A university laboratory is testing navigation that works without satellites, for machines that will one day explore caves. It needs a hexacopter research drone that carries a spinning lidar, a pair of stereo cameras and a computer through lava tubes and over broken ground. Satellite position is logged as a reference when there is sky. The sites are dry and dusty. The team walks in, flies all day on spare packs and makes repairs with hand tools.

A fault in the instruments' supply must never take away the pilot's control. This is a premium product because of its instruments, but students will break the airframe, so its pieces should be cheap to replace.

The laboratory already owns:
- the lidar: 103 mm across, 72 mm high, 830 g, 12 V; a 1/4-20 thread and two 4 mm dowel holes 88.9 mm apart; it sees 15 degrees above and below level
- two cameras, 18 x 44 x 30 mm, 71 g each with lens
- the computer: 100 x 72 mm board, 240 g, 12 V
- flight packs: 22.2 V, 4.5 Ah, 150 x 50 x 35 mm, 590 g each

| Target | Value |
|---|---|
| Built a year | 5 |
| Instrument payload | 1.5 kg |
| Hover on one charge, payload on | 15 min |
| Take-off mass | 5.5 kg at most |
| Full thrust | at least 1.6 times the weight |
| Span, flying | 1,150 mm at most |
| Packed, packs and propellers on | 400 x 1,150 mm, 450 mm high at most |
| Clear height under the instruments | at least 50 mm |
| Distance between cameras | at least 240 mm |
| Lidar view hidden by the aircraft | a tenth at most |
| Hard landing, level | 3 times the weight |

---

**Fifteen minutes from 590 g packs**

Flight time sets the size, so I start there. My mass budget is 4.6 kg. A count of every piece comes nearer 4.9 kg, so I check loads at 4.9 kg, or 48 N. That count leaves out the wiring: 5 m of 16 AWG lead in the arms weighs about 75 g, and the other leads about as much. That makes 5.05 kg and adds 3% to each load below.

Six 356 mm propellers sweep 0.60 m². The ideal hover power is T^1.5/√(2ρA): 251 W at 4.6 kg and 275 W at 4.9 kg. If propeller, motor and controller together return 47% of the battery's power, and the electronics take 45 W, hover needs about 578 W or 630 W.

One pack holds 100 Wh, of which I use 80%. That lasts about 9 minutes. Two packs give 160 Wh: 16.6 minutes at 4.6 kg, 15.2 at 4.9 kg, and 14.6 at 5.05 kg, which needs 658 W. A third would give 19 minutes, but with its tray and strap it passes 5.5 kg. I take two, in parallel.

Neighbouring rotors stand as far apart as each stands from the centre. With 10 mm between tips, 356 mm propellers need a 366 mm radius and span 1,088 mm. Propellers of 330 mm would draw 677 W at 4.9 kg and hover for 14 minutes, a minute short; 280 mm would cut that to about 12. At 380 mm the span reaches 1,160 mm, over the limit. Even 356 mm gives 15 minutes only up to 4.95 kg, so about 0.1 kg has still to come off, and only if the 47% holds, which must be flown. It also makes the arms 26 mm longer than 330 mm propellers need, which decides their material.

I plan on 15 N of thrust a rotor, 90 N in all. Each motor takes about 98 W in hover. At 80% efficiency and some 4,600 rpm that is 0.16 N m. Torque follows thrust, so 15 N needs 0.31 N m. A stock 3508 motor of 380 rpm/V gives 0.25 N m continuously and 0.41 N m at peak, without gearing. Its 16 A peak suits a 30 A controller.

**Arms that fold without unplugging**

Open, the aircraft is about 990 mm long, and it must pack into 400 mm. Removable arms would mean undoing power plugs at every site. Arms that drop would hit the floor: each motor is 320 mm from its pivot, which is only 230 mm up. So four arms swing level, 58 degrees, to lie beside two fixed side arms. The pods then pass with nearly 9 mm to spare, and from the front feet to the rails' aft ends the packed width is about 351 mm.

Each folding arm turns on shoulder screws in a nylon socket. Its wires leave between the socket's ears, at the pivot axis, so folding hardly pulls them. A C-shaped nylon clip holds the tube open and another holds it folded. The open clip should resist 1.3 to 1.7 N m at the pivot, against the motor's 0.41 N m. A push of about 5 N at the motor frees it. The hold depends on a 0.7 mm catch, so each arm gets a spring-gauge test: 4.1 N or more at the motor. That is too little for flight: a brush against a cave wall could fold an arm, and its propeller would strike the next. A safe hold in flight is therefore missed, and a captive pin must lock each folding arm open. Its place between the packs and the rails, its strength against a blow at the motor, and the way it draws clear for folding have to be worked out.

The clip's jaws give under lift, so the socket's flats carry most of it, between two hub plates 24 mm apart: 15 N x 302 mm over 37 mm is about 122 N at each end.

Most plates are phenolic laminate, and so are all round tubes but the arms. It insulates around 22 V wiring, lets radio through, weighs half as much as aluminium for the same section, and needs only a saw, a drill and a router. The arms are 16 x 14 mm carbon tube, with a section modulus of 166 mm³. At the socket's mouth 15 N bends it with 4.2 N m, or 26 MPa. The side arms are worse off, because dowel holes pierce them at the outer clamp: about 32 MPa, before the rise at the hole's edge. Even laminate would bear that, at roughly 100 MPa.

Stiffness decides for carbon. With laminate's modulus of 7 GPa the motor would rise 12 mm at full thrust, and the arm would swing at about 13 Hz. Carbon of 60 GPa makes that 1.4 mm and some 37 Hz, before the nylon roots give a little. Hover speed is 76 Hz, well clear, but the autopilot's gains must respect the arm. The price is a conductor around the wiring, so the tubes' ends must be rounded and sealed with epoxy, to spare the wires' insulation; the model shows them only sawn.

**A circuit board as the upper hub plate**

Six arms, two packs and the payload all meet in the hub. A separate distribution board would crowd the gap where the wires run, so the upper plate is itself the board, 2 mm FR4. Each pack has a 60 A fuse, which guards against fire and gives no redundancy. The arms have none, since a fuse opening in error would stop a motor.

The autopilot has its own 5 V converter, plug and 2 A fuse. The instruments hang on a separate plug with a 6.3 A fuse, so a fault there leaves the pilot in control. The voltage-sense plug is of a larger series than the small sockets that carry pack voltage, so it can't enter them.

**Seeing past our own legs**

The lidar needs the lowest place, so the packs go on top and the instruments below. Bolting them straight to the hub would pass on every vibration. Instead two 10 mm rails run through rubber grommets in four aluminium hangers, and a tray clamps to the rails. Its clamps stand against the grommets, so the payload can't slide. Four 55 mm posts carry the sensor plate, which leaves 58 mm under the lidar.

Each 16 mm leg stands 132 mm from the lidar's axis at beam height and hides 7 degrees of the circle. The lidar's cable crosses some beams behind, and each camera with its holder covers the top two or three over about 20 degrees. Together that is about 7% of the view.

The cameras sit 274 mm apart, tilted 10 degrees down, at the ends of a 15 mm square aluminium tube. Laminate would be about a tenth as stiff there, and the pair must keep its calibration. The holders are bonded in as well as bolted.

**Landing on rock**

Three times the weight is 144 N. Level, each foot takes 36 N. It acts 130 mm beyond the nylon tee that holds the skid, so the 10 x 8 mm skid sees 4.7 N m, or 81 MPa. On two feet at one end the figure doubles to about 160 MPa and the skid breaks. A heavier tube would help. I mean the skid to fail before the hub does, which is still to be tested, but the laboratory has yet to say whether it may break at all; if not, the tube must grow. Bonded corners would make one frame of both skids, the cross rods and the corner fittings, and all of that would go with it. Repairs are made with hand tools, so an M2.5 bolt holds each tube end in its corner, and a skid comes out after five bolts. The bolts lie level, so that their holes sit where landing bends the wall least. They are 42 mm from the foot: 36 N makes 1.5 N m there, or 26 MPa, and 52 MPa on two feet, well under the load at the tee. The mouth of the knuckle's nylon socket is the next place to watch: in a two-foot landing an estimated 30 MPa, or up to 48 MPa if the tube gives it no support, against the 48 MPa that the nylon bears. With the wiring's 3% the higher figure passes that, so the socket's 2.9 mm wall must be thickened, then tested.

**Five a year**

No tooling pays at this volume. Sockets, clips, pods, leg joints and pack trays are PA12 printed from powder. That frees their shape but asks for room: 0.3 mm on a bonded tube's diameter, 2.9 mm holes for M2.5 screws, brass inserts for threads. Flat plates are routed from 2 mm sheet with rounded inner corners. The side arms' clamps and the rail hangers are milled in 6061. Motors, controllers, propellers and dampers are bought.

Assembly starts on the lower plate: hangers, leg forks, clips, then the arms. The upper plate arrives with sockets, pack trays and pillars fitted, and closes the hub. Tray, rails and sensor plate follow underneath, then the landing gear, the deck and the propellers. A pack lifts over a 3.3 mm lip, with 3.5 mm free under the deck's fixings, and slides out aft with the deck on. The 0.2 mm between them is less than a pack may swell, so the pillars must be longer.

**Against the brief**

- Five a year: met, with no dedicated tooling.
- Payload 1.5 kg: not settled. The listed instruments weigh 1,212 g, and their mounts and electronics use the rest. The laboratory must say whether those count; if not, 0.29 kg more makes 5.34 kg and shortens the hover, and the rails, rated for 1.5 kg, must be checked for 1.79 kg.
- Hover 15 minutes: missed by about half a minute with the wiring, 160 Wh / 658 W = 14.6 minutes at 5.05 kg; barely reached on paper once 0.1 kg is off; to be flown. Aluminium deck pillars instead of brass would save about 34 g; the rest has still to be found.
- Mass: about 5.05 kg estimated with the wiring, under the 5.5 kg, but open until the arm locks are drawn; to be weighed.
- Thrust: met by calculation, 90/49.5 = 1.8 times the weight, but only in bursts: 0.31 N m is above the motor's continuous 0.25 N m, so its maker must say for how long.
- Span: met, 1,088 mm.
- Packed size: met, about 351 x 1,088 mm and 380 mm high, with the blades turned along the arms.
- Clear height: met, 58 mm.
- Camera distance: met, 274 mm.
- Lidar view: met, about 7% hidden.
- Level hard landing: to be tested; 81 MPa, or 83 MPa with the wiring, leaves little margin below laminate's 100 MPa or so. If it cracks, the skid needs a thicker wall.
- Control after an instrument fault: met by the separate supply.
- Cheap replacement pieces: not costed. A broken skid costs one sawn tube, but a carbon arm costs more than a laminate one.
- Repair with hand tools: met for skids, by five bolts. Folding tubes are bonded to their sockets in a jig, so spares must be carried ready bonded.
- Satellite log: a receiver is wired through the autopilot to the computer; the logging has still to be set up.

The motors are open for cooling, so dust gets in, and they need cleaning after each trip.

The model that follows still lacks the arm locks, the thicker knuckle sockets, the longer deck pillars and the sealed tube ends. They must be in before any flight. It is also about 0.1 kg too heavy to hover for 15 minutes, before the locks add their own weight.

design.py (build123d, millimetres) builds the pieces and their assembly, and ends with product, the parts list, where each made piece names the folder of its shop programs. Its other words: bodies: what moves as one, the first standing still; joins: how the copies of a body hold; joints: a tree, each at 0 in the pose drawn; stops: copies that meet at the end of a range; followers: pushed along until they touch; cables: drawn only; order: each copy with the way it comes from, and how far; show: about six seconds of the product at work; limbs: a latch, tab or flap that bends as part of its piece; yearly: how many are made in a year; spec: the ratings, loads, sizes and flows of such a product; drives: what moves each axis; tools: tool points with their payload; balances: it walks, flies, swims or balances. Part 1 of 3:

FILE: design.py
"""Hexacopter research drone: a folding 732 mm frame with a hanging lidar and a stereo pair. The nose points to -x."""
import math

from build123d import *


# ---------------------------------------------------------------- sizes
SHEET = 2                                   # the plates
CARBON = "phenolic laminate"
TUBE_D, ROD_D, TUBE_WALL = 16, 10, 1        # arms and legs; skids, cross rods and rails
BOND, PUSH = 0.3, 0.2                       # on a diameter, in sintered nylon: room for epoxy (bonded in a jig), and play of a bolted tube
LEAD_IN = 0.5
M25_CLEAR, M25_PRINTED, M3_CLEAR = 2.7, 2.9, 3.4            # sintered holes come out small
INSERT_D, INSERT_L, FORK_INSERT_L = 3.5, 4, 6       # brass heat-set insert M2.5, drawn at its hole's size: its knurl is 0.4 larger and melts in

# Hub
ARM_Z, HUB_GAP = 230, 24
HUB_HALF = HUB_GAP / 2
HUB_UNDER, HUB_TOP = ARM_Z - HUB_HALF - SHEET, ARM_Z + HUB_HALF + SHEET
HUB_SIDE = [(82, 58), (68, 72), (60, 72), (50, 86), (26, 90), (22, 96)]                 # one quarter of the rim, less its end
HUB_END, HUB_TAIL = [(91, 15), (102, 23)], [(108, 27), (100, 27)]                       # the power plate's tail carries the packs' sockets
HUB_EYE = [(22, 20), (13, 29)]              # one quarter of the middle opening
END_WINDOW = [(54, -11), (62, -17), (67, -13), (67, 13), (62, 17), (54, 11)]
SIDE_WINDOW = [(20, 48), (28, 42), (48, 49), (48, 56), (26, 68), (20, 65)]
ARM_SLOT_Y, ARM_SLOT = 53, (22, 8)
ARM_ANGLES = [150, 210, 330, 30, 270, 90]   # front right, front left, rear left, rear right, left, right
FOLD_WAYS = [-1, 1, -1, 1]                  # the first four fold toward the side arms
SPIN_WAYS = [1, -1, -1, 1, 1, -1]           # anticlockwise from above
BLADE_ANGLES = [170, 233, 300, 30, 244, 70]
MOTOR_R, PIVOT_R, FOLD = 366, 46, 58        # folded, a pod lies nearly 9 from the side arm's
PIVOT_D, PIVOT_HOLE = 3.2, 3.4              # the socket's flats meet the plates before this play is used up
CLIP_R, STOW_REACH = 93, 55                 # open clip from the centre, stowing clip from the pivot; both, and the socket
CLIP_W, CLIP_BACK, CLIP_TIP, CLIP_SCREWS = 16, 25.5, 6, (15, 22)
CLIP_ROOT, CLIP_WALL, CLIP_SLOT = 8.5, 3, 3 # a jaw's root behind the tube's axis, its thickness there, and the slot that frees it
CLIP_CATCH, CLIP_PRELOAD = 0.7, 0.1         # a lip stands so far inside the tube's crest, and presses so far on the seated tube
CLIP_GAP = 1.6                              # room for a jaw's tip to open under its plate
SOCKET_L, SOCKET_W, SOCKET_STOP, SOCKET_PLAY, WIRE_WAY = 37, 21, 7, 0.1, 11
SOCKET_STEP = (7, 1.7)                      # under its mouth, over the rail hanger's screw
CLAMP_RS, CLAMP_W, CLAMP_T, CLAMP_PITCH = (33, 90), 32, 6, 25
CLAMP_SPLIT = 0.2                           # the halves meet before their crowns yield or the tube is crushed
CLAMP_LIP = 1.5                             # the inner clamps' shoulder sets the side arms' length
FIXED_ROOT = CLAMP_RS[0] - CLAMP_T / 2 + CLAMP_LIP
CLAMP_PIN, CLAMP_PIN_SEAT, CLAMP_PILOT = (2.5, 6), 2.48, 2.6        # pressed dowels locate the clamps on the plates and keep the side motors upright
GUARD_WALL, GUARD_LIP = 1, 1.5              # rubber edging where wires cross the lower plate

# Plugs on the power plate. An AMASS XT plug has its minus pin at the chamfered end.
XT60_SIZE, XT60_PITCH, XT60_HOLE = (8.4, 15.5), 7.2, 2.7            # XT60PW-M, lying under the tail, mouth aft
XT60_X, XT60_Y, XT60_HEEL, XT60_MOUTH, XT60_DEPTH, XT60_GRIP = 97, 17, 1.85, 16.35, 7, 14       # heel and mouth are measured from the pins
XT30_SIZE, XT30_PITCH, XT30_HOLE = (5.2, 10.2), 5, 1.8              # XT30UPB-F, standing between the packs
XT30_FOOT, XT30_NOSE, XT30_GRIP = 6, 5, 11
XT30_FOLD, XT30_SIDE, XT30_PAYLOAD = (30, 10), (-72, 9), (72, 10)
SMALL_PLUGS, SMALL_PLUG_H = dict(flight=(-49, 9), sense=(-49, -9), light=(49, -9)), 6           # JST PH, but for the sense plug
SENSE_PLUG_H = 7                            # JST XH: too large for the PH sockets, which carry pack voltage
PH_PITCH, XH_PITCH = 2, 2.5                 # pin 1, plus, lies toward -y here and toward -x on the timing board

# Motor pod, measured from the motor's axis along the arm
POD_ROOT, POD_STOP, POD_HALF, POD_FLAT, POD_SPLIT, POD_T = -72, -34, 11, 6, 0.2, 9      # the ears meet as the tube is gripped
POD_EDGE = [(42, 7), (33, 15), (22, 20.5), (-8, 21), (-22, 19.5), (-31, 11)]
POD_ROOM = [(36, 6), (27, 12.5), (-21, 12.5), (-25, 9)]
COVER_EDGE = [(39, 6), (31, 14), (22, 19), (-20.5, 19), (-26.5, 12)]
POD_EARS = [(x, y) for x in (-66, -38) for y in (-14.4, 14.4)]
POD_BOLTS = [(x, y) for x in (-18, 20) for y in (-15.8, 15.8)]
EAR_R, EAR_T = 3.8, 6
PEG_BACK, PEG_D = 18, 2.5                   # pegs in the clamp enter the tube and keep the motor upright
ESC_X, ESC_SIZE = 4, (42, 24, 6.5)
PHASE_X, PHASE_HOLE, PHASE_BORE = 30, 8, 5.5            # the phase wires' grommet
AIR_X, AIR_SLOT = -25.5, (12, 5)            # downwash enters here, runs along the controller and leaves under the grommet
ESC_VENT, ESC_VENT_PITCH = (34, 7), 11      # two openings bare the controller's heat spreader
LIGHT_WAY_X, LIGHT_WAY_D = -30.5, 3.5       # the light's wires pass through nylon
LIGHT_X, LIGHT_SIZE, TIE_X, BOARD_T = -61, (40, 10), -50, 1.6
LIGHT_PAD, WIRE_TIE_XS = (17, 2.5), (-108, -236)
FOLD_TUBE_L = MOTOR_R + POD_STOP - PIVOT_R - SOCKET_STOP
FIXED_TUBE_L = MOTOR_R + POD_STOP - FIXED_ROOT
FIXED_TUBE_HOLES = [CLAMP_RS[1] - FIXED_ROOT, FIXED_TUBE_L - PEG_BACK]

# Motor, 380 rpm/V, bought whole and balanced, measured from its seat
MOTOR_D, MOTOR_H, MOTOR_SEAT = 42, 33.5, POD_T / 2 + SHEET
MOTOR_HOLES = [(-9.5, 0), (9.5, 0), (0, -12.5), (0, 12.5)]      # M3 at 19 and 25 mm
FOOT_D, FOOT_T, STEM_D, STEM_H, SHAFT_D, SHAFT_FROM, SHAFT_TO = 40, 5, 15, 23, 4, -2, 38
STATOR_Z, STATOR_H, STATOR_D, SLOTS, POLES = 11, 8, 35, 18, 24
RING_Z, RING_BORE, MAGNET_T = 7.5, 40, 2.1
BELL_FLOOR, BELL_DECK, BELL_HUB = 24, 27, 19
VENT_R, VENT_W, VENT_ARC, VENTS = 13, 5, 70, 3
PROP_HUB_T, PROP_PITCH, PROP_HOLES, PROP_CAP_D = 6, 140, [(-6, 0), (6, 0)], 19
BLADE = [(7, 11, 4.6), (18, 16, 4), (35, 28, 3), (59, 34, 2.4), (86, 32, 2), (119, 26, 1.6), (151, 19, 1.3), (169, 12, 1), (178, 4, 0.7)]  # radius, chord, thickness

# Landing gear; heights on a leg run along it from the skid's axis
SKID_X, SKID_Y, SKID_Z, SPLAY = 144, 154, 9, 15
LEG_FROM, LEG_TO, LEG_BOLTS, LEG_PINS = 7, 174, (20, 164), (186, 200)
LEG_SOCKET, LEG_BOSS = 22, 24               # across the sockets of tee and knuckle, and across their bolt pads
KNUCKLE_FROM, KNUCKLE_TO, TONGUE_W, TONGUE_T = 154, 180, 18, 14
FORK_INNER, FORK_W, FORK_BASE, FORK_PLAY, FORK_WEB = 72, 27, 6, 0.15, 3
TEE_L, TEE_H, TEE_D, TEE_BOLT_X, TEE_RIB = 58, 32, 14, 22, 6
CORNER_D, CORNER_L, CORNER_STOP, STUB_ANGLE, STUB_FROM, STUB_L = 15, 34, 7, 35, 9, 15
CORNER_WEB, CORNER_WEB_T, CORNER_COLLAR = 28, 5, (16.5, 2.5)        # the web ends short of the bolts' nuts
CORNER_BOLT, CORNER_BOSS = 27, 15.2         # a bolt's distance from the corner, and the width across its pads
SKID_L, CROSS_L = 2 * (SKID_X - CORNER_STOP), 2 * (SKID_Y - CORNER_STOP)

# Payload
RAIL_Y, RAIL_Z, RAIL_FROM, RAIL_L = 30, 201, -82, 260
HANGER_X, HANGER_D, HANGER_BORE, HANGER_T, HANGER_NECK, HANGER_PITCH, HANGER_TAP = 72, 20, 14, 5, 16, 10, 6
HANGER_H = HUB_UNDER - RAIL_Z
GROMMET_LIP = 2
SADDLE_L, SADDLE_BOLT, SADDLE_TOP, SADDLE_LUG = 12, 10.5, 7, 5      # rail clamps, tray and posts
SADDLE_X = HANGER_X - HANGER_T / 2 - GROMMET_LIP - SADDLE_L / 2      # against the grommets, so that the payload can't slide
SENSOR_Z, POST_L = 130, 55
SENSOR_TOP = SENSOR_Z + SHEET
TRAY_Z = SENSOR_TOP + POST_L
POSTS = [(x, y) for x in (-45, 51) for y in (-41, 41)]
TRAY_EDGE = [(56, 16), (67, 22), (67, 48), (-67, 48), (-67, 22), (-51, 16)]
SENSOR_EDGE = [(98, 74), (92, 80), (-58, 80), (-72, 55)]
LIDAR_X, LIDAR_D, LIDAR_H, LIDAR_BASE, LIDAR_CAP, LIDAR_DOWELS, LIDAR_GLAND = 4, 103.3, 72, 21, 58, 88.9, 50   # VLP-16 mount
LIDAR_TAP, LIDAR_PIN, LIDAR_PIN_HOLE, LIDAR_WASHER = 7.1, (4, 6), 5.5, 1
COMPUTER_X, COMPUTER_SIZE, SPACER_L = 5, (100, 72), 5           # Pico-ITX
COMPUTER_HOLES = [(x, y) for x in (-46, 46) for y in (-32, 32)]
COMPUTER_Z = TRAY_Z - SPACER_L - BOARD_T
TIMING_AT, TIMING_SIZE = (4, -64), (70, 28)
TIMING_HOLES = [(x, y) for x in (-31, 31) for y in (-10, 10)]
TIMING_PLUGS = dict(supply=(20, -9), pulse=(20, 9), serial=(9, 9), left=(-21, -9), right=(-21, 9), imu=(-9, 9))
CONVERTERS, CONVERTER_SIZE = [(72, -56), (72, 56)], (40, 20, 12)    # the computer's 12 V and the sensors' 12 V
INTERFACE_X, INTERFACE_SIZE = 78, (32, 50, 18)
BAR, BAR_L, BAR_X, BAR_BOLT_Y, HOLDER_BOLT_Y, IMU_BOLT_Y = 15, 224, -64.5, 45, 100, 9
BAR_Z, BAR_PLUG, BAR_PLUG_L = SENSOR_TOP + BAR / 2, BAR - 2 * TUBE_WALL - BOND, 45
STEREO, CAMERA_SIZE, CAMERA_PITCH, HOLDER_T = 274, (18, 44, 30), 10, 3
LENS_THREAD = 5
CAMERA_HOLES = [(y, z) for y in (-16, 16) for z in (-10, 10)]
IMU_SIZE, IMU_RISE = (9, 26, 26), 4

# Packs and deck
PACK_X, PACK_Y, PACK_SIZE, STRAP_W = 7, 43, (150, 50, 35), 16
PACK_TRAY_T, PACK_LIP, PACK_PLAY, STRAP_T = 5, (3, 3.3), 0.5, 1         # the tray's end lips: thickness and height
PACK_TRAY_HOLES = [(s * x, y) for s in (-1, 1) for x, y in ((21, 38), (13, 60))]
PACK_Z = HUB_TOP + PACK_TRAY_T
BALANCE_AT, BALANCE_SIZE = (133, 52, 257), (7.5, 17.5, 5.7)             # JST XH, seven ways
PILLAR_L = 45
PILLARS = [(x, y) for x in (-12.5, 12.5) for y in (-75, 75)] + [(-47, 0), (47, 0)]
DECK_Z = HUB_TOP + PILLAR_L
DECK_TOP = DECK_Z + SHEET
DECK_EDGE = [(56, 52), (50, 60), (26, 60), (17, 80)]
DAMPERS, DAMPER_H, DAMPER_NECK = [(x, y) for x in (-46, 46) for y in (-20, 20)], 8, 6      # dampers and autopilot
PILOT_SIZE, PILOT_TRAY = (81, 50, 15), (104, 52)
PILOT_Z = DECK_TOP + DAMPER_H + SHEET
MAST_AT, MAST_D, MAST_L, MAST_SEAT, MAST_PITCH, PUCK, PUCK_H = (-4, 44), 4, 74, 3, 20, 42, 10
PUCK_Z = DECK_TOP + MAST_SEAT + MAST_L + 2
RADIO_AT, RADIO_SIZE, WHIP_L, WHIP_LEAN = (-20, -46), (52, 26, 11), 66, 28
RECEIVER_AT, RECEIVER_SIZE, ARMING_AT = (32, 44), (36, 22, 10), (38, -44)
FLIGHT_AT, FLIGHT_SIZE = (-38, 42), (28, 18, 9)                                # the autopilot's own converter

# ---------------------------------------------------------------- helpers
ON = (Align.CENTER, Align.CENTER, Align.MIN)
UNDER = (Align.CENTER, Align.CENTER, Align.MAX)
FLIP = Rot(180, 0, 0)
ALONG_X, ALONG_Y = Plane.YZ.location, Rot(-90, 0, 0)        # lay a piece's z along x or y
CUT = Mode.SUBTRACT


def sin(degrees):
    return math.sin(math.radians(degrees))


def cos(degrees):
    return math.cos(math.radians(degrees))


def halves(points):
    """A whole outline from its half above the x axis."""
    return points + [(x, -y) for x, y in reversed(points)]


def quarters(points):
    """A whole outline from its first quarter."""
    return halves(points + [(-x, y) for x, y in reversed(points)])


def outline(points, radius=0):
    """A polygon with rounded corners, as a sketch."""
    turning = sum(a[0] * b[1] - a[1] * b[0] for a, b in zip(points, points[1:] + points[:1]))
    with BuildSketch() as sketch:
        Polygon(*(points if turning > 0 else points[::-1]), align=None)
        if radius:
            fillet(sketch.vertices(), radius)
    return sketch.sketch


def section(points):
    """A half section (radius, height), ready to revolve about z."""
    return Plane.XZ * outline(points)


def mouth(d):
    """The lead-in of a bore that starts on z = 0 and runs to -z."""
    return Solid.make_cone(d / 2 - 0.1, d / 2 + LEAD_IN, LEAD_IN + 0.1, Plane.XY.offset(-LEAD_IN - 0.1))


def leg_point(out, up):
    """(y, z) of a point on the starboard leg."""
    return SKID_Y - up * sin(SPLAY) + out * cos(SPLAY), SKID_Z + up * cos(SPLAY) + out * sin(SPLAY)


def xy(places):
    return [(p.position.X, p.position.Y) for p in places]


# ---------------------------------------------------------------- frames of the limbs
SIDES = [Rot(0, 0, 180), Rot(0, 0, 0)]      # port, starboard
ARMS = [Rot(0, 0, a) * Pos(0, 0, ARM_Z) for a in ARM_ANGLES]
PIVOTS = [arm * Pos(PIVOT_R, 0, 0) for arm in ARMS[:4]]
PODS = [arm * Pos(MOTOR_R, 0, 0) for arm in ARMS]
MOTORS = [pod * Pos(0, 0, MOTOR_SEAT) for pod in PODS]
ROTORS = [motor * Rot(0, 0, blade - arm) for motor, blade, arm in zip(MOTORS, BLADE_ANGLES, ARM_ANGLES)]
CLIPS = [place for pivot, way in zip(PIVOTS, FOLD_WAYS) for place in (
    pivot * Pos(CLIP_R - PIVOT_R, 0, 0) * Rot(0, 0, 90 - 90 * way),
    pivot * Rot(0, 0, way * FOLD) * Pos(STOW_REACH, 0, 0) * Rot(0, 0, 90 + 90 * way))]
CLIP_POSTS = [clip * Pos(0, -y, 0) for clip in CLIPS for y in CLIP_SCREWS]
CLAMPS = [arm * Pos(r, 0, 0) for r in CLAMP_RS for arm in ARMS[4:]]
CLAMP_POSTS = [clamp * Pos(0, s * CLAMP_PITCH / 2, 0) for clamp in CLAMPS for s in (-1, 1)]
FORK_POSTS = [side * Pos(s * CLAMP_PITCH / 2, FORK_INNER, HUB_UNDER) for side in SIDES for s in (-1, 1)]
HANGERS = [Pos(x, y, RAIL_Z) for y in (-RAIL_Y, RAIL_Y) for x in (-HANGER_X, HANGER_X)]
HANGER_POSTS = [hanger * Pos(0, s * HANGER_PITCH / 2, HANGER_H) for hanger in HANGERS for s in (-1, 1)]
SADDLES = [Pos(x, 0, RAIL_Z) * side * Pos(0, RAIL_Y, 0) for side in SIDES for x in (-SADDLE_X, SADDLE_X)]
SADDLE_POSTS = [saddle * Pos(0, SADDLE_BOLT, 0) for saddle in SADDLES]
LEGS = [side * Pos(0, SKID_Y, SKID_Z) * Rot(SPLAY, 0, 0) for side in SIDES]
CORNERS = [Pos(0, 0, SKID_Z) * turn * Pos(SKID_X, SKID_Y, 0) for turn in (Rot(0, 0, 180), Rot(0, 180, 0), FLIP, Rot(0, 0, 0))]
CORNER_BOLTS = [Pos(0, -CORNER_BOLT, 0) * ALONG_X, Pos(-CORNER_BOLT, 0, 0) * ALONG_Y]      # through the cross rod, through the skid
CORNER_CROSS = [corner * bolt for corner in CORNERS for bolt in CORNER_BOLTS]
LIDAR = Pos(LIDAR_X, 0, SENSOR_Z) * FLIP
CAMERA_TILT = Pos(-HOLDER_T, 0, 0) * Rot(0, -CAMERA_PITCH, 0)
CAMERAS = [Pos(BAR_X, s * STEREO / 2, BAR_Z) * CAMERA_TILT for s in (-1, 1)]
COMPUTER_POSTS = [(COMPUTER_X + x, y) for x, y in COMPUTER_HOLES]
TIMING_POSTS = [(TIMING_AT[0] + x, TIMING_AT[1] + y) for x, y in TIMING_HOLES]
BAR_POSTS = [(BAR_X, s * BAR_BOLT_Y) for s in (-1, 1)]
MAST_POSTS = [(MAST_AT[0] + s * MAST_PITCH / 2, MAST_AT[1]) for s in (-1, 1)]
FORK_HOLES = [(s * CLAMP_PITCH / 2, y) for s in (-1, 1) for y in (FORK_INNER, CLAMP_RS[1])]
PACK_TRAY_POSTS = [(x, s * y) for s in (-1, 1) for x, y in PACK_TRAY_HOLES]
# A plug's frame: origin between its pins, z the way it is pulled, +y toward its minus pin.
XT60_FRAMES = [Plane((XT60_X, s * XT60_Y, HUB_TOP - SHEET - XT60_SIZE[0] / 2), (0, 0, 1), (1, 0, 0)).location for s in (-1, 1)]
XT30_PLACES = [(math.copysign(XT30_FOLD[0], x), math.copysign(XT30_FOLD[1], y)) for x, y in xy(PIVOTS)] + halves([XT30_SIDE])[::-1] + [XT30_PAYLOAD]
XT30_FRAMES = [Pos(x, y, HUB_TOP) for x, y in XT30_PLACES]                      # the six arms, then the payload
XT60_PINS, XT30_PINS = ([xy([frame * Pos(0, s * pitch / 2, 0) for s in (1, -1)]) for frame in frames]     # minus, plus
                        for frames, pitch in ((XT60_FRAMES, XT60_PITCH), (XT30_FRAMES, XT30_PITCH)))


# ---------------------------------------------------------------- hub
def hub_blank(tail):
    """What both hub plates share: rim, windows, and the holes for pivots, clips and clamps."""
    with BuildSketch() as sketch:
        add(outline(halves(tail + HUB_SIDE + [(-x, y) for x, y in reversed(HUB_END + HUB_SIDE)]), 2))
        add(outline(quarters(HUB_EYE), 3), mode=CUT)
        for sx in (-1, 1):
            add(outline([(sx * x, y) for x, y in END_WINDOW], 2), mode=CUT)
            for sy in (-1, 1):
                add(outline([(sx * x, sy * y) for x, y in SIDE_WINDOW], 2), mode=CUT)
        with Locations((0, ARM_SLOT_Y), (0, -ARM_SLOT_Y)):
            SlotOverall(*ARM_SLOT, rotation=90, mode=CUT)
        with Locations(*xy(PIVOTS)):
            Circle(PIVOT_HOLE / 2, mode=CUT)
        with Locations(*xy(CLIP_POSTS + CLAMP_POSTS)):
            Circle(M25_CLEAR / 2, mode=CUT)
        with Locations(*xy(CLAMPS[2:])):
            Circle(CLAMP_PILOT / 2, mode=CUT)
    return sketch.sketch


def make_lower_plate():
    with BuildPart() as part:
        extrude(hub_blank(HUB_END), SHEET)
        with Locations(*xy(FORK_POSTS + HANGER_POSTS)):
            Hole(M25_CLEAR / 2)
        with Locations(*xy(CLAMPS[:2])):
            Hole(CLAMP_PILOT / 2)
    return part.part


def make_power_plate():
    """The upper hub plate is the circuit board that feeds the six arms."""
    with BuildPart() as part:
        extrude(hub_blank(HUB_TAIL), SHEET)
        with Locations(*PILLARS):
            Hole(M3_CLEAR / 2)
        with Locations(*PACK_TRAY_POSTS):
            Hole(M25_CLEAR / 2)
        for pins, d in ((XT60_PINS, XT60_HOLE), (XT30_PINS, XT30_HOLE)):
            with Locations(*sum(pins, [])):
                Hole(d / 2)
    return part.part


def make_edge_guard():
    """Rubber channel round an end window of the lower plate"""
    with BuildPart() as part:
        with BuildSketch(Plane.XY.offset(-GUARD_WALL)):
            add(outline(END_WINDOW, 2))
            offset(amount=GUARD_LIP)
        extrude(amount=SHEET + 2 * GUARD_WALL)
        with BuildSketch():
            add(outline(END_WINDOW, 2))
            offset(amount=2 * GUARD_LIP)
            add(outline(END_WINDOW, 2), mode=CUT)
        extrude(amount=SHEET, mode=CUT)
        with BuildSketch(Plane.XY.offset(-GUARD_WALL)):
            add(outline(END_WINDOW, 2))
            offset(amount=-GUARD_WALL)
        extrude(amount=SHEET + 2 * GUARD_WALL, mode=CUT)
    return part.part


def make_arm_clip():
    """A C that the tube snaps into from +y, drawn unsprung. Its two straight jaws press the tube on the stop between them.
    With a friction of 0.15 to 0.25 it holds 1.3 to 1.7 N m at the pivot, over three times the motor's peak torque,
    and it reaches that before the arm has turned the 2.1 degrees at which two propellers would meet. A push of 5 N at the motor frees it."""
    seat, throat = TUBE_D / 2 + 0.02, TUBE_D / 2 - CLIP_CATCH
    lip = math.sqrt((TUBE_D / 2) ** 2 - (throat + CLIP_PRELOAD) ** 2)
    body = [(CLIP_TIP, HUB_HALF - CLIP_GAP), (-CLIP_ROOT, TUBE_D / 2 + CLIP_WALL), (-CLIP_ROOT - 2, HUB_HALF), (1 - CLIP_BACK, HUB_HALF), (-CLIP_BACK, HUB_HALF - 1)]
    opening = [(CLIP_TIP, throat + 1.2), (lip + 0.5, throat), (lip, throat), (lip - 1.2, seat - 0.1), (0, seat)]
    with BuildPart() as part:
        with BuildSketch(Plane.YZ):
            add(outline(halves(body)))
            add(outline(halves(opening)), mode=CUT)
            with BuildSketch(mode=CUT):
                Circle(seat)
                Rectangle(2 * TUBE_D, 2 * TUBE_D, align=(Align.MAX, Align.CENTER), mode=Mode.INTERSECT)
            with Locations(((CLIP_SLOT / 2 - CLIP_ROOT) / 2, 0)), GridLocations(0, 2 * seat - CLIP_SLOT, 1, 2):
                SlotOverall(CLIP_ROOT + CLIP_SLOT / 2, CLIP_SLOT, mode=CUT)
        extrude(amount=CLIP_W / 2, both=True)
        for face in (Rot(0, 0, 0), Rot(0, 180, 0)):
            with Locations(*[face * Pos(0, -y, HUB_HALF) for y in CLIP_SCREWS]):
                Hole(INSERT_D / 2, INSERT_L + 0.8)
    return part.part


def make_root_socket():
    """Bonded on a folding tube. Its flats reach to the clip, whose screws tie the plates, and pass the lift moment there;
    the wires leave between the two ears of its nose."""
    half, high = SOCKET_W / 2, HUB_HALF - SOCKET_PLAY
    with BuildPart() as part:
        extrude(outline(halves([(SOCKET_L, half), (5, half), (-5, 2.5)])), high, both=True)
        extrude(Plane.YZ * outline(quarters([(half + 1, high - 5), (half - 5, high + 1)])), 2 * SOCKET_L, both=True, mode=Mode.INTERSECT)
        chamfer(part.faces().sort_by(Axis.X)[-1].edges(), LEAD_IN)
        with Locations(*[Pos(SOCKET_L, y, z) * ALONG_X for y, z in quarters([(half - 1.2, high - 2.8), (half - 2.8, high - 1.2)])]):
            Hole(0.6, SOCKET_L - SOCKET_STOP - 2)           # flutes between its ribs
        with Locations(Pos(SOCKET_L, 0, 0) * ALONG_X):
            CounterBoreHole(WIRE_WAY / 2 - 0.5, (TUBE_D + BOND) / 2, SOCKET_L - SOCKET_STOP, SOCKET_L)
            add(mouth(TUBE_D + BOND), mode=CUT)
        with Locations((-1, 0, 0)):
            Box(12, 2 * SOCKET_W, WIRE_WAY, mode=CUT)
        with Locations((SOCKET_L, 0, 0)):
            Box(2 * (SOCKET_L - SOCKET_STOP - 2), 1.5, HUB_HALF, align=ON, mode=CUT)
        with Locations((SOCKET_L, 0, SOCKET_STEP[1] - high)):
            Box(2 * SOCKET_STEP[0], SOCKET_W, HUB_HALF, align=UNDER, mode=CUT)
        Hole(INSERT_D / 2)
    return part.part


def clamp_half(screw_d, shoulder, dowel):
    """Two of these grip a side arm."""
    with BuildPart() as part:
        with BuildSketch():
            add(outline([(-CLAMP_W / 2, CLAMP_SPLIT / 2), (CLAMP_W / 2, CLAMP_SPLIT / 2), (CLAMP_W / 2, HUB_HALF), (-CLAMP_W / 2, HUB_HALF)], 0.5))
            Circle(TUBE_D / 2, mode=CUT)
        extrude(amount=CLAMP_T / 2, both=True)
        with Locations(*[Pos(s * CLAMP_PITCH / 2, HUB_HALF, 0) * ALONG_Y for s in (-1, 1)]):
            Hole(screw_d / 2, HUB_HALF)
        if shoulder:
            with BuildSketch(Plane.XY.offset(-CLAMP_T / 2)):
                Circle(TUBE_D / 2 + 1)
                Circle(TUBE_D / 2 - TUBE_WALL, mode=CUT)
                with Locations((0, CLAMP_SPLIT / 2)):
                    Rectangle(CLAMP_W, HUB_HALF, align=(Align.CENTER, Align.MIN), mode=Mode.INTERSECT)
            extrude(amount=CLAMP_LIP)
        if dowel:
            with Locations(Pos(0, HUB_HALF, 0) * ALONG_Y):
                Hole(CLAMP_PIN_SEAT / 2, HUB_HALF)
    return part.part


def make_half_clamp():
    """The outer clamp, reamed for a dowel that enters the plate and the tube's wall."""
    return clamp_half(M25_CLEAR, shoulder=False, dowel=True)


def make_root_clamp():
    """The inner clamp's lower half: a shoulder for the tube's end, and a dowel into the lower plate."""
    return clamp_half(M25_CLEAR, shoulder=True, dowel=True)


def make_root_cap():
    """The inner clamp's upper half, tapped M2.5 through: drawn down from below, it holds the arm while the hub is open."""
    return clamp_half(2.5, shoulder=True, dowel=False)


def tube(d, length, cross_holes=()):
    """A sawn tube on z = 0, with bolt holes along y."""
    with BuildPart() as part:
        with BuildSketch():
            Circle(d / 2)
            Circle(d / 2 - TUBE_WALL, mode=CUT)
        extrude(amount=length)
        for z in cross_holes:
            with Locations(Pos(0, 0, z) * ALONG_Y):
                Hole(M25_CLEAR / 2)
    return part.part


def make_folding_tube():
    return tube(TUBE_D, FOLD_TUBE_L, [FOLD_TUBE_L - PEG_BACK])


def make_fixed_tube():
    return tube(TUBE_D, FIXED_TUBE_L, FIXED_TUBE_HOLES)


# ---------------------------------------------------------------- motor pod
def pod_jaw(end):
    """The upper half of the pod's tube clamp, with its four ears."""
    with BuildPart() as part:
        low = POD_SPLIT / 2
        shape = [(POD_HALF, low), (POD_HALF, POD_FLAT), (POD_FLAT, POD_HALF), (-POD_FLAT, POD_HALF), (-POD_HALF, POD_FLAT), (-POD_HALF, low)]
        extrude(Plane.YZ.offset(POD_ROOT) * outline(shape), end - POD_ROOT)
        chamfer([e for e in part.edges().group_by(Axis.X)[0] if e.center().Z > low + 0.1], 1)
        with BuildSketch(Plane.XY.offset(low)):
            with Locations(*[(x, 0) for x, y in POD_EARS if y > 0]):
                SlotCenterToCenter(2 * POD_EARS[1][1], 2 * EAR_R, rotation=90)
        extrude(amount=EAR_T)
        with Locations(Pos(POD_ROOT, 0, 0) * Rot(0, -90, 0)):
            CounterBoreHole(WIRE_WAY / 2, TUBE_D / 2, POD_STOP - POD_ROOT, end - POD_ROOT)
            add(mouth(TUBE_D), mode=CUT)
        with Locations((POD_STOP - PEG_BACK, 0, TUBE_D / 2 - TUBE_WALL)):
            Cylinder(PEG_D / 2, 2 * TUBE_WALL, align=ON)
        with Locations(*POD_EARS):
            Hole(M3_CLEAR / 2)
    return part.part


def make_pod_cap():
    return pod_jaw(POD_EDGE[-1][0] - 0.5)


def make_pod():
    """The lower clamp half runs out into a ring that houses the speed controller."""
    with BuildPart() as part:
        extrude(outline(halves(POD_EDGE), 4), POD_T / 2, both=True)
        chamfer(part.edges().group_by(Axis.Z)[0], 1.2)
        add(FLIP * pod_jaw(COVER_EDGE[-1][0] - 0.5))
        extrude(outline(halves(POD_ROOM), 2), POD_T / 2, both=True, mode=CUT)
        with Locations((POD_STOP + 6, 0, -3.5)):
            Box(12, WIRE_WAY + 1, POD_T, align=ON, mode=CUT)
        with Locations(*[(x, y, POD_T / 2) for x, y in MOTOR_HOLES[2:]]):
            Hole(3.3, 2.2)                                  # clears the motor's screws
        with Locations((LIGHT_WAY_X, 0)):
            Hole(LIGHT_WAY_D / 2)
        with Locations(*POD_BOLTS):
            Hole(M25_PRINTED / 2)
    return part.part


def make_motor_plate():
    with BuildPart() as part:
        with BuildSketch():
            add(outline(halves(POD_EDGE), 4))
            with Locations((AIR_X, 0)):
                SlotOverall(*AIR_SLOT, rotation=90, mode=CUT)
        extrude(amount=SHEET)
        with Locations((PHASE_X, 0)):
            Hole(PHASE_HOLE / 2)
        Hole(4.5)                                           # room for the shaft's clip
        with Locations(*MOTOR_HOLES):
            Hole(M3_CLEAR / 2)
        with Locations(*POD_BOLTS):
            Hole(M25_CLEAR / 2)
    return part.part


def make_pod_cover():
    with BuildPart() as part:
        with BuildSketch():
            add(outline(halves(COVER_EDGE), 3))
            with Locations((PHASE_X, 0)):
                SlotOverall(*AIR_SLOT, rotation=90, mode=CUT)
            with Locations((ESC_X, 0)), GridLocations(0, ESC_VENT_PITCH, 1, 2):
                SlotOverall(*ESC_VENT, mode=CUT)
        extrude(amount=SHEET)
        with Locations(*POD_BOLTS):
            Hole(M25_CLEAR / 2)
    return part.part


def make_phase_grommet():
    t, r, bore = SHEET / 2, PHASE_HOLE / 2, PHASE_BORE / 2
    with BuildPart() as part:
        revolve(section(halves([(r, t), (r + 1.2, t), (r + 1.2, t + 0.6), (r + 0.6, t + 1), (bore + 0.5, t + 1), (bore, t)])), Axis.Z)
    return part.part


def make_speed_controller():
    with BuildPart() as part:
        Box(*ESC_SIZE, align=ON)
        fillet(part.edges().filter_by(Axis.X), 2)
    return part.part


def make_arm_light():
    with BuildPart() as part:
        with BuildSketch():
            RectangleRounded(*LIGHT_SIZE, 1)
        extrude(amount=BOARD_T)
    return part.part


def make_light_tie():
    """A cable tie round the pod's clamp and the light."""
    edge = [(POD_HALF, POD_FLAT), (POD_FLAT, POD_HALF)]
    loop = edge + [(-y, z) for y, z in edge[::-1]]
    loop += [(-POD_HALF, -POD_FLAT), (-POD_FLAT, -POD_HALF), (-LIGHT_SIZE[1] / 2, -POD_HALF - BOARD_T),
             (LIGHT_SIZE[1] / 2, -POD_HALF - BOARD_T), (POD_FLAT, -POD_HALF), (POD_HALF, -POD_FLAT)]
    with BuildPart() as part:
        with BuildSketch(Plane.YZ):
            add(outline(loop))
            offset(amount=1, kind=Kind.INTERSECTION)
            add(outline(loop), mode=CUT)
        extrude(amount=1.25, both=True)
        with Locations((0, 0, POD_HALF + 0.5)):
            Box(4.5, 4.5, 4, align=ON)
    return part.part


def make_wire_tie():
    """A cable tie that keeps the port light's wires under their arm."""
    with BuildPart() as part:
        with BuildSketch(Plane.YZ):
            Circle(TUBE_D / 2 + 1)
            Circle(TUBE_D / 2, mode=CUT)
        extrude(amount=1.25, both=True)
        with Locations((0, 0, -TUBE_D / 2)):
            Box(4.5, 6, 5, align=UNDER)
            Box(4.5, 3.2, 2.4, align=UNDER, mode=CUT)
    return part.part


# ---------------------------------------------------------------- motor and propeller
def make_motor_base():
    """The motor's fixed part: foot, bearing tube and stator."""
    foot, stem, bore = FOOT_D / 2, STEM_D / 2, SHAFT_D / 2 + 0.03
    with BuildPart() as part:
        revolve(section([(bore, 0), (foot - 0.4, 0), (foot, 0.4), (foot, 2), (15.5, FOOT_T), (stem, FOOT_T), (stem, STEM_H), (bore, STEM_H)]), Axis.Z)
        with BuildSketch(Plane.XY.offset(STATOR_Z)):
            Circle(STATOR_D / 2)
            Circle(STATOR_D / 2 - 1, mode=CUT)
            with PolarLocations(STATOR_D / 2, SLOTS, 180 / SLOTS):
                Rectangle(4, 1.4, mode=CUT)
            with PolarLocations(13, SLOTS):
                Rectangle(8, 1.6)
            Circle(9.5)
            Circle(bore, mode=CUT)
        extrude(amount=STATOR_H)
        with Locations(*[Pos(x, y, 0) * FLIP for x, y in MOTOR_HOLES]):
            Hole(1.5, FOOT_T + 1)
    return part.part


def make_motor_bell():
    """The motor's turning part: three-spoked bell, magnet ring, and the shaft with its clip."""
    r, hub, shaft = MOTOR_D / 2, BELL_HUB / 2, SHAFT_D / 2
    outside = [(RING_BORE / 2, RING_Z), (r, RING_Z), (r, STEM_H - 0.3), (r - 0.3, STEM_H), (r, STEM_H + 0.3), (r, STEM_H + 1.5), (17, BELL_DECK),
               (hub, BELL_DECK), (hub, MOTOR_H - 0.5), (hub - 0.5, MOTOR_H), (shaft, MOTOR_H), (shaft, SHAFT_TO - 0.3), (shaft - 0.3, SHAFT_TO), (0, SHAFT_TO)]
    inside = [(0, SHAFT_FROM), (shaft, SHAFT_FROM), (shaft, -0.9), (3.5, -0.9), (3.5, -0.05), (shaft, -0.05), (shaft, STEM_H + 0.05),
              (3, STEM_H + 0.05), (3, BELL_FLOOR), (RING_BORE / 2 - 1.5, BELL_FLOOR), (RING_BORE / 2, BELL_FLOOR - 2)]
    with BuildPart() as part:
        revolve(section(outside + inside), Axis.Z)
        with BuildSketch(Plane.XY.offset(STATOR_Z)):
            Circle(r - 0.5)
            Circle(RING_BORE / 2 - MAGNET_T, mode=CUT)
            with PolarLocations(RING_BORE / 2 - MAGNET_T, POLES):
                Rectangle(2 * MAGNET_T - 1, 0.9, mode=CUT)
        extrude(amount=STATOR_H)
        extrude(bell_vents(), MOTOR_H, mode=CUT)
        with Locations(*PROP_HOLES):
            Hole(1.5)
    return part.part


def bell_vents():
    """Three curved openings leave the bell's spokes."""
    with BuildSketch() as sketch:
        for k in range(VENTS):
            with BuildLine(mode=Mode.PRIVATE) as path:
                CenterArc((0, 0), VENT_R, 360 / VENTS * k - VENT_ARC / 2 + 30, VENT_ARC)
            SlotArc(path.edges()[0], VENT_W)
    return sketch.sketch


def sleeve(outside, bore, length):
    with BuildPart() as part:
        with BuildSketch():
            Circle(outside / 2)
            Circle(bore / 2, mode=CUT)
        extrude(amount=length)
    return part.part


def make_winding():
    with BuildPart() as part:
        with PolarLocations(13.2, SLOTS):
            with Locations((0, 0, STATOR_H / 2)):
                Box(5.6, 3.3, STATOR_H + 4)
                Box(5.6, 1.6, STATOR_H, mode=CUT)
        with BuildSketch(Plane.XY.offset(-1.8)):
            Circle(11.5)
            Circle(10, mode=CUT)
        extrude(amount=1.4)
    return part.part


def make_propeller_ccw():
    """Two twisted aerofoil blades on a hub with the 12 mm two-screw seat."""
    foil = [(0.5, 0), (0.38, 0.42), (0.12, 0.6), (-0.22, 0.42), (-0.5, -0.1), (-0.22, -0.18), (0.12, -0.3), (0.38, -0.36)]
    with BuildPart() as blade:
        for r, chord, thick in BLADE:
            twist = min(math.degrees(math.atan(PROP_PITCH / (2 * math.pi * r))), 1.1 * (r - BLADE[0][0]))
            with BuildSketch(Plane((r, 0, PROP_HUB_T / 2), (0, cos(twist), sin(twist)), (1, 0, 0))):
                with BuildLine():
                    Spline(*[(u * chord, v * thick) for u, v in foil], periodic=True)
                make_face()
        loft()
    with BuildPart() as part:
        Cylinder(BELL_HUB / 2, PROP_HUB_T, align=ON)
        with PolarLocations(0, 2):
            add(blade.part)
        Hole(SHAFT_D / 2 + 0.025)
        with Locations(*PROP_HOLES):
            Hole(1.6)
    return part.part


def make_propeller_cw():
    with BuildPart() as part:
        add(make_propeller_ccw())
        mirror(about=Plane.XZ, mode=Mode.REPLACE)
    return part.part


def make_prop_cap():
    with BuildPart() as part:
        Cylinder(PROP_CAP_D / 2, SHEET, align=ON)
        with Locations(*PROP_HOLES):
            Hole(1.6)
    return part.part


# ---------------------------------------------------------------- landing gear
def make_leg_fork():
    """Hangs under the lower plate; a web closes its outer side."""
    gap, inner = TONGUE_W / 2 + FORK_PLAY, TONGUE_T / 2 + FORK_PLAY
    outer, low, wide = inner + FORK_WEB, KNUCKLE_TO + 0.5, CLAMP_PITCH / 2 + 4
    tip = leg_point(outer, LEG_PINS[1] + 4)
    cheek = [(FORK_INNER + 6, HUB_UNDER - 1), (tip[0], HUB_UNDER - 1), tip, leg_point(outer, low), leg_point(-inner - 1, low)]
    web = [leg_point(out, w) for out, w in ((inner, LEG_PINS[0] - 2), (outer, LEG_PINS[0]), (outer, LEG_PINS[1] + 4), (inner, LEG_PINS[1] + 8))]
    with BuildPart() as part:
        extrude(outline([(-wide, FORK_INNER - 5), (wide, FORK_INNER - 5), (wide, CLAMP_RS[1] + 6), (FORK_W / 2 + 1, tip[0] + 1),
                         (-FORK_W / 2 - 1, tip[0] + 1), (-wide, CLAMP_RS[1] + 6)], 2), -FORK_BASE)
        for x in (-FORK_W / 2, gap):
            extrude(Plane.YZ.offset(x) * outline([(y, z - HUB_UNDER) for y, z in cheek], 2), FORK_W / 2 - gap)
        extrude(Plane.YZ * outline([(y, z - HUB_UNDER) for y, z in web]), gap + 1, both=True)
        with Locations(*FORK_HOLES):
            Cylinder(3.5, FORK_BASE + 3.5, align=UNDER)
            Hole(INSERT_D / 2, FORK_BASE + 2)
        with Locations(*[Pos(0, y, z - HUB_UNDER) * ALONG_X for y, z in (leg_point(0, w) for w in LEG_PINS)]):
            Hole(M3_CLEAR / 2)
    return part.part


def make_leg_knuckle():
    """A socket for the leg's tube; the tongue stands on its thick floor and spans its walls."""
    with BuildPart() as part:
        with Locations((0, 0, KNUCKLE_FROM)):
            Cylinder(LEG_SOCKET / 2, KNUCKLE_TO - KNUCKLE_FROM, align=ON)
        chamfer(part.edges().group_by(Axis.Z)[0], 0.8)
        with BuildSketch(Plane.YZ):
            with Locations((0, (LEG_TO + LEG_PINS[1]) / 2 + 3)):
                RectangleRounded(TONGUE_T, LEG_PINS[1] - LEG_TO + 6, 3)
        extrude(amount=TONGUE_W / 2, both=True)
        with Locations(Pos(0, 0, LEG_BOLTS[1]) * ALONG_Y):
            Cylinder(3.5, LEG_BOSS)
            Hole(M25_PRINTED / 2)
        with Locations(Pos(0, 0, KNUCKLE_FROM) * FLIP):
            Hole((TUBE_D + PUSH) / 2, LEG_TO - KNUCKLE_FROM)
            add(mouth(TUBE_D + PUSH), mode=CUT)
        with Locations(*[Pos(0, 0, w) * ALONG_X for w in LEG_PINS]):
            Hole(M3_CLEAR / 2)
    return part.part


def make_leg_tube():
    return tube(TUBE_D, LEG_TO - LEG_FROM, [w - LEG_FROM for w in LEG_BOLTS])


def make_skid():
    """The tee's bolts lean with the leg; the corners' bolts lie level."""
    with BuildPart() as part:
        add(tube(ROD_D, SKID_L, [SKID_L / 2 + s * TEE_BOLT_X for s in (-1, 1)]))
        with Locations(*[Pos(0, 0, SKID_L / 2 + s * (SKID_X - CORNER_BOLT)) * Rot(0, 0, -SPLAY) * ALONG_Y for s in (-1, 1)]):
            Hole(M25_CLEAR / 2)
    return part.part


def make_cross_rod():
    return tube(ROD_D, CROSS_L, [CROSS_L / 2 + s * (SKID_Y - CORNER_BOLT) for s in (-1, 1)])


def make_tee():
    """Two ribs lead the landing moment from the skid's sleeve into the leg's socket."""
    r, toe = LEG_SOCKET / 2, TEE_L / 2 - 3
    with BuildPart() as part:
        revolve(section([(0, -4), (6, -4), (r, 2), (r, TEE_H - 6), (r + 1.5, TEE_H - 5), (r + 1.5, TEE_H - 1), (r + 0.5, TEE_H), (0, TEE_H)]), Axis.Z)
        extrude(Plane.XZ * outline([(-toe, 0), (toe, 0), (toe, TEE_D / 2 - 1), (r - 1, TEE_H / 2), (1 - r, TEE_H / 2), (-toe, TEE_D / 2 - 1)]), TEE_RIB / 2, both=True)
        with Locations(ALONG_X):
            Cylinder(TEE_D / 2, TEE_L)
        with Locations(Pos(0, 0, LEG_BOLTS[0]) * ALONG_Y):
            Cylinder(3.5, LEG_BOSS)
            Hole(M25_PRINTED / 2)
        with Locations(*[Pos(s * TEE_BOLT_X, 0, 0) * ALONG_Y for s in (-1, 1)]):
            Cylinder(3.2, TEE_D + 1)
            Hole(M25_PRINTED / 2)
        with Locations((0, 0, TEE_H)):
            Hole((TUBE_D + PUSH) / 2, TEE_H - LEG_FROM)
            add(mouth(TUBE_D + PUSH), mode=CUT)
        with Locations(*[side * Pos(TEE_L / 2, 0, 0) * ALONG_X for side in SIDES]):
            Hole((ROD_D + PUSH) / 2, TEE_L / 2)
            add(mouth(ROD_D + PUSH), mode=CUT)
    return part.part


def make_corner():
    """Joins a skid (from -x) and a cross rod (from -y); a stub carries the rubber pad."""
    with BuildPart() as part:
        with Locations(Rot(0, 0, STUB_ANGLE) * ALONG_X):
            Cylinder(ROD_D / 2, STUB_FROM + STUB_L, align=ON)
        chamfer(part.faces().filter_by(GeomType.PLANE).sort_by(Axis.X)[-1].edges(), 0.8)
        with Locations(Rot(0, 0, STUB_ANGLE) * ALONG_X):
            Cylinder(ROD_D / 2 + 1.5, STUB_FROM, align=ON)
        Sphere(CORNER_D / 2 + 0.7, rotation=(0, 0, 90))
        ends = [Rot(0, 0, a) * Pos(CORNER_L, 0, 0) * ALONG_X for a in (180, 270)]
        with Locations(*ends):
            Cylinder(CORNER_D / 2, CORNER_L - 2, align=UNDER)
            Cylinder(CORNER_COLLAR[0] / 2, CORNER_COLLAR[1], align=UNDER)
        extrude(outline([(-3, -3), (-CORNER_WEB, -3), (-3, -CORNER_WEB)]), CORNER_WEB_T / 2, both=True)
        with Locations(*CORNER_BOLTS):
            Cylinder(3.2, CORNER_BOSS)
            Hole(M25_PRINTED / 2)
        with Locations(*ends):
            Hole((ROD_D + PUSH) / 2, CORNER_L - CORNER_STOP)
            add(mouth(ROD_D + PUSH), mode=CUT)
    return part.part


def make_skid_pad():
    r, rib, bore = 7, SKID_Z, ROD_D / 2 - 0.25             # stretched on its stub
    with BuildPart() as part:
        revolve(section([(bore, 0), (r, 0), (r, 3), (rib, 4), (rib, 7), (r, 8), (r, 10), (rib, 11), (rib, 14), (r, 15),
                         (r - 0.5, STUB_L + 4), (0, STUB_L + 4), (0, STUB_L), (bore, STUB_L)]), Axis.Z)
    return part.part


# ---------------------------------------------------------------- payload
def make_rail():
    return tube(ROD_D, RAIL_L)


def make_rail_plug():
    r, bore = ROD_D / 2, ROD_D / 2 - TUBE_WALL + 0.1        # squeezed into the rail
    with BuildPart() as part:
        revolve(section([(0, -6), (bore - 0.6, -6), (bore, -5), (bore, 0), (r, 0), (r, 1.2), (r - 1, 2), (0, 2)]), Axis.Z)
    return part.part


def make_rail_hanger():
    with BuildPart() as part:
        with BuildSketch() as sketch:
            Circle(HANGER_D / 2)
            Rectangle(HANGER_NECK, HANGER_H, align=(Align.CENTER, Align.MIN))
            fillet([v for v in sketch.vertices() if 1 < v.Y < HANGER_H - 1], 5)
            Circle(HANGER_BORE / 2, mode=CUT)
        extrude(amount=HANGER_T / 2, both=True)
        with Locations(*[Pos(s * HANGER_PITCH / 2, HANGER_H, 0) * ALONG_Y for s in (-1, 1)]):
            Hole(1.25, HANGER_TAP)
    return part.part


def make_grommet():
    t, r, bore = HANGER_T / 2, HANGER_BORE / 2, ROD_D / 2 - 0.2        # squeezed between eye and rail
    with BuildPart() as part:
        revolve(section(halves([(r, t), (r + 0.9, t), (r + 0.9, t + 1), (r, t + GROMMET_LIP), (bore, t + GROMMET_LIP)])), Axis.Z)
    return part.part


def make_rail_clamp():
    """A slit block on the tray; its bolt draws it shut on the rail."""
    low = TRAY_Z + SHEET - RAIL_Z
    with BuildPart() as part:
        with BuildSketch(Plane.YZ):
            add(outline([(-7.5, low), (SADDLE_BOLT + 4.5, low), (SADDLE_BOLT + 4.5, SADDLE_LUG), (SADDLE_BOLT - 4.5, SADDLE_LUG),
                         (3, SADDLE_TOP), (-4, SADDLE_TOP), (-7.5, 3.5)], 1))
            Circle(ROD_D / 2, mode=CUT)
            Rectangle(2 * SADDLE_BOLT, 1.2, align=(Align.MIN, Align.CENTER), mode=CUT)
        extrude(amount=SADDLE_L / 2, both=True)
        with Locations(*[side * Pos(SADDLE_L / 2, 0, 0) * ALONG_X for side in SIDES]):
            add(mouth(ROD_D), mode=CUT)
        with Locations((0, SADDLE_BOLT, 0)):
            Hole(M3_CLEAR / 2)
    return part.part


def make_payload_tray():
    with BuildPart() as part:
        with BuildSketch():
            add(outline(halves(TRAY_EDGE), 2))
            with Locations((COMPUTER_X, 0)), GridLocations(32, 0, 3, 1):
                RectangleRounded(22, 44, 6, mode=CUT)
        extrude(amount=SHEET)
        with Locations(*POSTS, *xy(SADDLE_POSTS)):
            Hole(M3_CLEAR / 2)
        with Locations(*COMPUTER_POSTS):
            Hole(M25_CLEAR / 2)
    return part.part


def make_sensor_plate():
    with BuildPart() as part:
        extrude(outline(halves(SENSOR_EDGE), 4), SHEET)
        with Locations((LIDAR_X, 0)):
            Hole(3.3)                                       # the lidar's 1/4-20 screw
            with GridLocations(0, LIDAR_DOWELS, 1, 2):
                Hole(LIDAR_PIN[0] / 2 + 0.05)               # its dowels are bonded in
        with Locations(*POSTS):
            Hole(M3_CLEAR / 2)
        with Locations(*TIMING_POSTS, *BAR_POSTS):
            Hole(M25_CLEAR / 2)
    return part.part

def make_lidar_base():
    r = LIDAR_D / 2
    with BuildPart() as part:
        revolve(section([(0, 0), (r - 1.5, 0), (r, 1.5), (r, LIDAR_BASE - 1), (r - 1, LIDAR_BASE), (r - 4, LIDAR_BASE), (r - 4, 12),
                         (5, 12), (5, LIDAR_CAP - 10), (0, LIDAR_CAP - 10)]), Axis.Z)
        with Locations(Rot(0, 0, -LIDAR_GLAND) * Pos(r - 2, 0, 10) * ALONG_X):
            Cylinder(5.5, 12, align=ON)
        with Locations(FLIP):
            Hole(6.35 / 2, LIDAR_TAP)
            with GridLocations(0, LIDAR_DOWELS, 1, 2):
                Hole(LIDAR_PIN[0] / 2 + 0.03, LIDAR_PIN_HOLE)
    return part.part


def make_lidar_cap():
    r = LIDAR_D / 2
    with BuildPart() as part:
        revolve(section([(r - 4, LIDAR_CAP), (r - 1, LIDAR_CAP), (r, LIDAR_CAP + 1), (r, LIDAR_H), (0, LIDAR_H), (0, LIDAR_H - 3), (r - 4, LIDAR_H - 3)]), Axis.Z)
        fillet(part.edges().filter_by(GeomType.CIRCLE).group_by(Axis.Z)[-1], 4)
    return part.part


def make_lidar_head():
    """The spinning frame with its two lenses and its boards"""
    with BuildPart() as part:
        with Locations((0, 0, 12.1)):
            Cylinder(44, 6, align=ON)
            Box(50, 62, 50, align=ON)
        with Locations((0, 0, 60)):
            Cylinder(44, 3, align=ON)
        with Locations(*[Pos(-20, y, 39) * Rot(0, -90, 0) for y in (-15, 15)]):
            Cylinder(13, 14, align=ON)
        with Locations(FLIP):
            Hole(5.03, LIDAR_CAP - 9)
    return part.part


def make_computer():
    length, width = COMPUTER_SIZE
    with BuildPart() as part:
        Box(length, width, BOARD_T, align=ON)
        Box(30, 26, 2, align=UNDER)                         # processor
        for x, y, size in ((length / 2 - 8, 16, (16, 16, 13)), (length / 2 - 6, -21, (12, 9, 10)),     # Ethernet, power
                           (7 - length / 2, -16, (14, 14, 14)), (7 - length / 2, 16, (14, 14, 14)),    # USB
                           (4 - length / 2, 0, (8, 12, 8))):                                           # serial
            with Locations((x, y, 0)):
                Box(*size, align=UNDER)
        with Locations((0, 0, BOARD_T)):
            Box(60, 22, 3, align=ON)                        # storage
        with Locations(*COMPUTER_HOLES):
            Hole(M25_CLEAR / 2)
    return part.part


def make_cooler():
    with BuildPart() as part:
        Box(60, 60, 20, align=UNDER)
        with Locations((0, 0, -3)), GridLocations(0, 5, 1, 11):
            Box(60, 3.4, 9, align=UNDER, mode=CUT)
        with Locations((0, 0, -12)):
            Cylinder(27, 8, align=UNDER, mode=CUT)
            Cylinder(10, 7.5, align=UNDER)
            with PolarLocations(17, 7):
                Box(17, 1, 6, rotation=(35, 0, 0), align=UNDER)
    return part.part


def make_timing_board():
    with BuildPart() as part:
        with BuildSketch():
            RectangleRounded(*TIMING_SIZE, 2)
        extrude(amount=BOARD_T)
        with Locations(*TIMING_HOLES):
            Hole(M25_CLEAR / 2)
    return part.part


def make_converter():
    length, width, high = CONVERTER_SIZE
    with BuildPart() as part:
        Box(length, width, high - 4, align=ON)
        with GridLocations(length - 8, 0, 2, 1):
            Box(7, 12, high, align=ON)                      # terminals
        with Locations((-3, 0, 0)):
            Box(12, 12, high + 1, align=ON)
        with Locations((8, 0, 0)):
            Cylinder(3.5, high + 2, align=ON)
    return part.part


def case(size, corner, edge=1):
    """The case of a bought electronic unit."""
    with BuildPart() as part:
        with BuildSketch():
            RectangleRounded(size[0], size[1], corner)
        extrude(amount=size[2])
        fillet(part.edges().group_by(Axis.Z)[-1], edge)
    return part.part


def make_camera_bar():
    with BuildPart() as part:
        with BuildSketch(Plane.XZ):
            Rectangle(BAR, BAR)
            Rectangle(BAR - 2 * TUBE_WALL, BAR - 2 * TUBE_WALL, mode=CUT)
        extrude(amount=BAR_L / 2, both=True)
        with Locations(*[(0, s * y) for s in (-1, 1) for y in (BAR_BOLT_Y, HOLDER_BOLT_Y)]):
            Hole(M25_CLEAR / 2)
        with Locations(*[Pos(0, s * IMU_BOLT_Y, 0) * ALONG_X for s in (-1, 1)]):
            Hole(M25_CLEAR / 2)
    return part.part


def make_bar_core():
    """Slides into the bar, so that the four middle bolts can't crush it"""
    with BuildPart() as part:
        Box(BAR_PLUG, 2 * BAR_BOLT_Y + 12, BAR_PLUG)
        chamfer(part.edges(), 0.8)
        with BuildSketch():
            with GridLocations(0, BAR_BOLT_Y + IMU_BOLT_Y, 1, 2):
                SlotOverall(BAR_BOLT_Y - IMU_BOLT_Y - 10, 8, rotation=90)
        extrude(amount=BAR, both=True, mode=CUT)
        with GridLocations(0, 2 * BAR_BOLT_Y, 1, 2):
            Hole(M25_PRINTED / 2)
        with Locations(*[Pos(0, s * IMU_BOLT_Y, 0) * ALONG_X for s in (-1, 1)]):
            Hole(M25_PRINTED / 2)
    return part.part


def make_camera_holder_right():
    """A long plug, bonded into the bar against its end so that the pair keeps its calibration,
    and a channel that holds the camera by its back, top and bottom."""
    deep, wide, high = CAMERA_SIZE
    back, lip = deep / 2 + HOLDER_T, high / 2 + 0.15
    roof, sill = -deep / 2 - 1, -1
    channel = [(back, lip + HOLDER_T), (roof, lip + HOLDER_T), (roof, lip), (deep / 2, lip),
               (deep / 2, -lip), (sill, -lip), (sill, -lip - HOLDER_T), (back, -lip - HOLDER_T)]
    camera = Pos(0, STEREO / 2, 0) * CAMERA_TILT
    with BuildPart() as part:
        with Locations(Pos(0, BAR_L / 2, 0) * ALONG_Y):
            Box(BAR_PLUG, BAR_PLUG, BAR_PLUG_L, align=UNDER)
        chamfer(part.edges().filter_by(Axis.Y) + part.edges().group_by(Axis.Y)[0], 0.8)
        with Locations(camera * Pos(HOLDER_T / 2 + 1, -wide / 2, 0) * ALONG_Y):
            Box(deep + HOLDER_T - 2, BAR + 4, (STEREO - wide - BAR_L) / 2, align=UNDER)
        extrude(camera * (Plane.XZ * outline(channel)), wide / 2 + 0.01, both=True)
        with Locations((0, HOLDER_BOLT_Y, 0)):
            Hole(M25_PRINTED / 2)
        with Locations(*[camera * Pos(back, y, z) * ALONG_X for y, z in CAMERA_HOLES]):
            Hole(M25_PRINTED / 2, HOLDER_T)
        with Locations(camera * Pos(back, 0, 0) * ALONG_X):
            Box(22, 12, HOLDER_T, align=UNDER, mode=CUT)    # for the USB and trigger plugs
    return part.part


def make_camera_holder_left():
    with BuildPart() as part:
        add(make_camera_holder_right())
        mirror(about=Plane.XZ, mode=Mode.REPLACE)
    return part.part


def make_camera():
    deep = CAMERA_SIZE[0]
    with BuildPart() as part:
        Box(*CAMERA_SIZE)
        chamfer(part.edges().filter_by(Axis.X), 1.5)
        with Locations(Pos(-deep / 2, 0, 0) * ALONG_X):
            Cylinder(14.5, 3, align=UNDER)
        with Locations(Pos(-deep / 2 - 3, 0, 0) * Rot(0, -90, 0)):
            Hole(6, LENS_THREAD + 2)                        # S-mount, M12 x 0.5
        with Locations(*[Pos(deep / 2, y, z) * ALONG_X for y, z in CAMERA_HOLES]):
            Hole(1.25, 6)
    return part.part


def make_lens():
    with BuildPart() as part:
        revolve(section([(0, -LENS_THREAD), (6, -LENS_THREAD), (6, 0), (11, 0), (11, 2), (12, 2), (12, 6), (11, 6), (11, 8), (12, 8), (12, 14), (10.5, 14), (9, 12), (0, 13)]), Axis.Z)
    return part.part


def make_imu():
    with BuildPart() as part:
        Box(*IMU_SIZE)
        fillet(part.edges().filter_by(Axis.X), 3)
        with Locations(*[Pos(0, s * IMU_BOLT_Y, -IMU_RISE) * ALONG_X for s in (-1, 1)]):
            Hole(M25_CLEAR / 2)
    return part.part


# ---------------------------------------------------------------- packs and deck
def make_pack():
    length, width, high = PACK_SIZE
    with BuildPart() as part:
        Box(*PACK_SIZE, align=ON)
        fillet(part.edges(), 2)
        for cell in range(1, 6):                            # the wrap shows the six cells
            with Locations(*[Pos(0, s * width / 2, cell * high / 6) * Rot(45, 0, 0) for s in (-1, 1)]):
                Box(length - 12, 1, 1, mode=CUT)
    return part.part


def make_balance_plug():
    with BuildPart() as part:
        Box(*BALANCE_SIZE)
        with Locations((1, 0, BALANCE_SIZE[2] / 2)), GridLocations(0, 11, 1, 2):
            Box(5, 1, 0.8, align=ON)                        # its keys
    return part.part
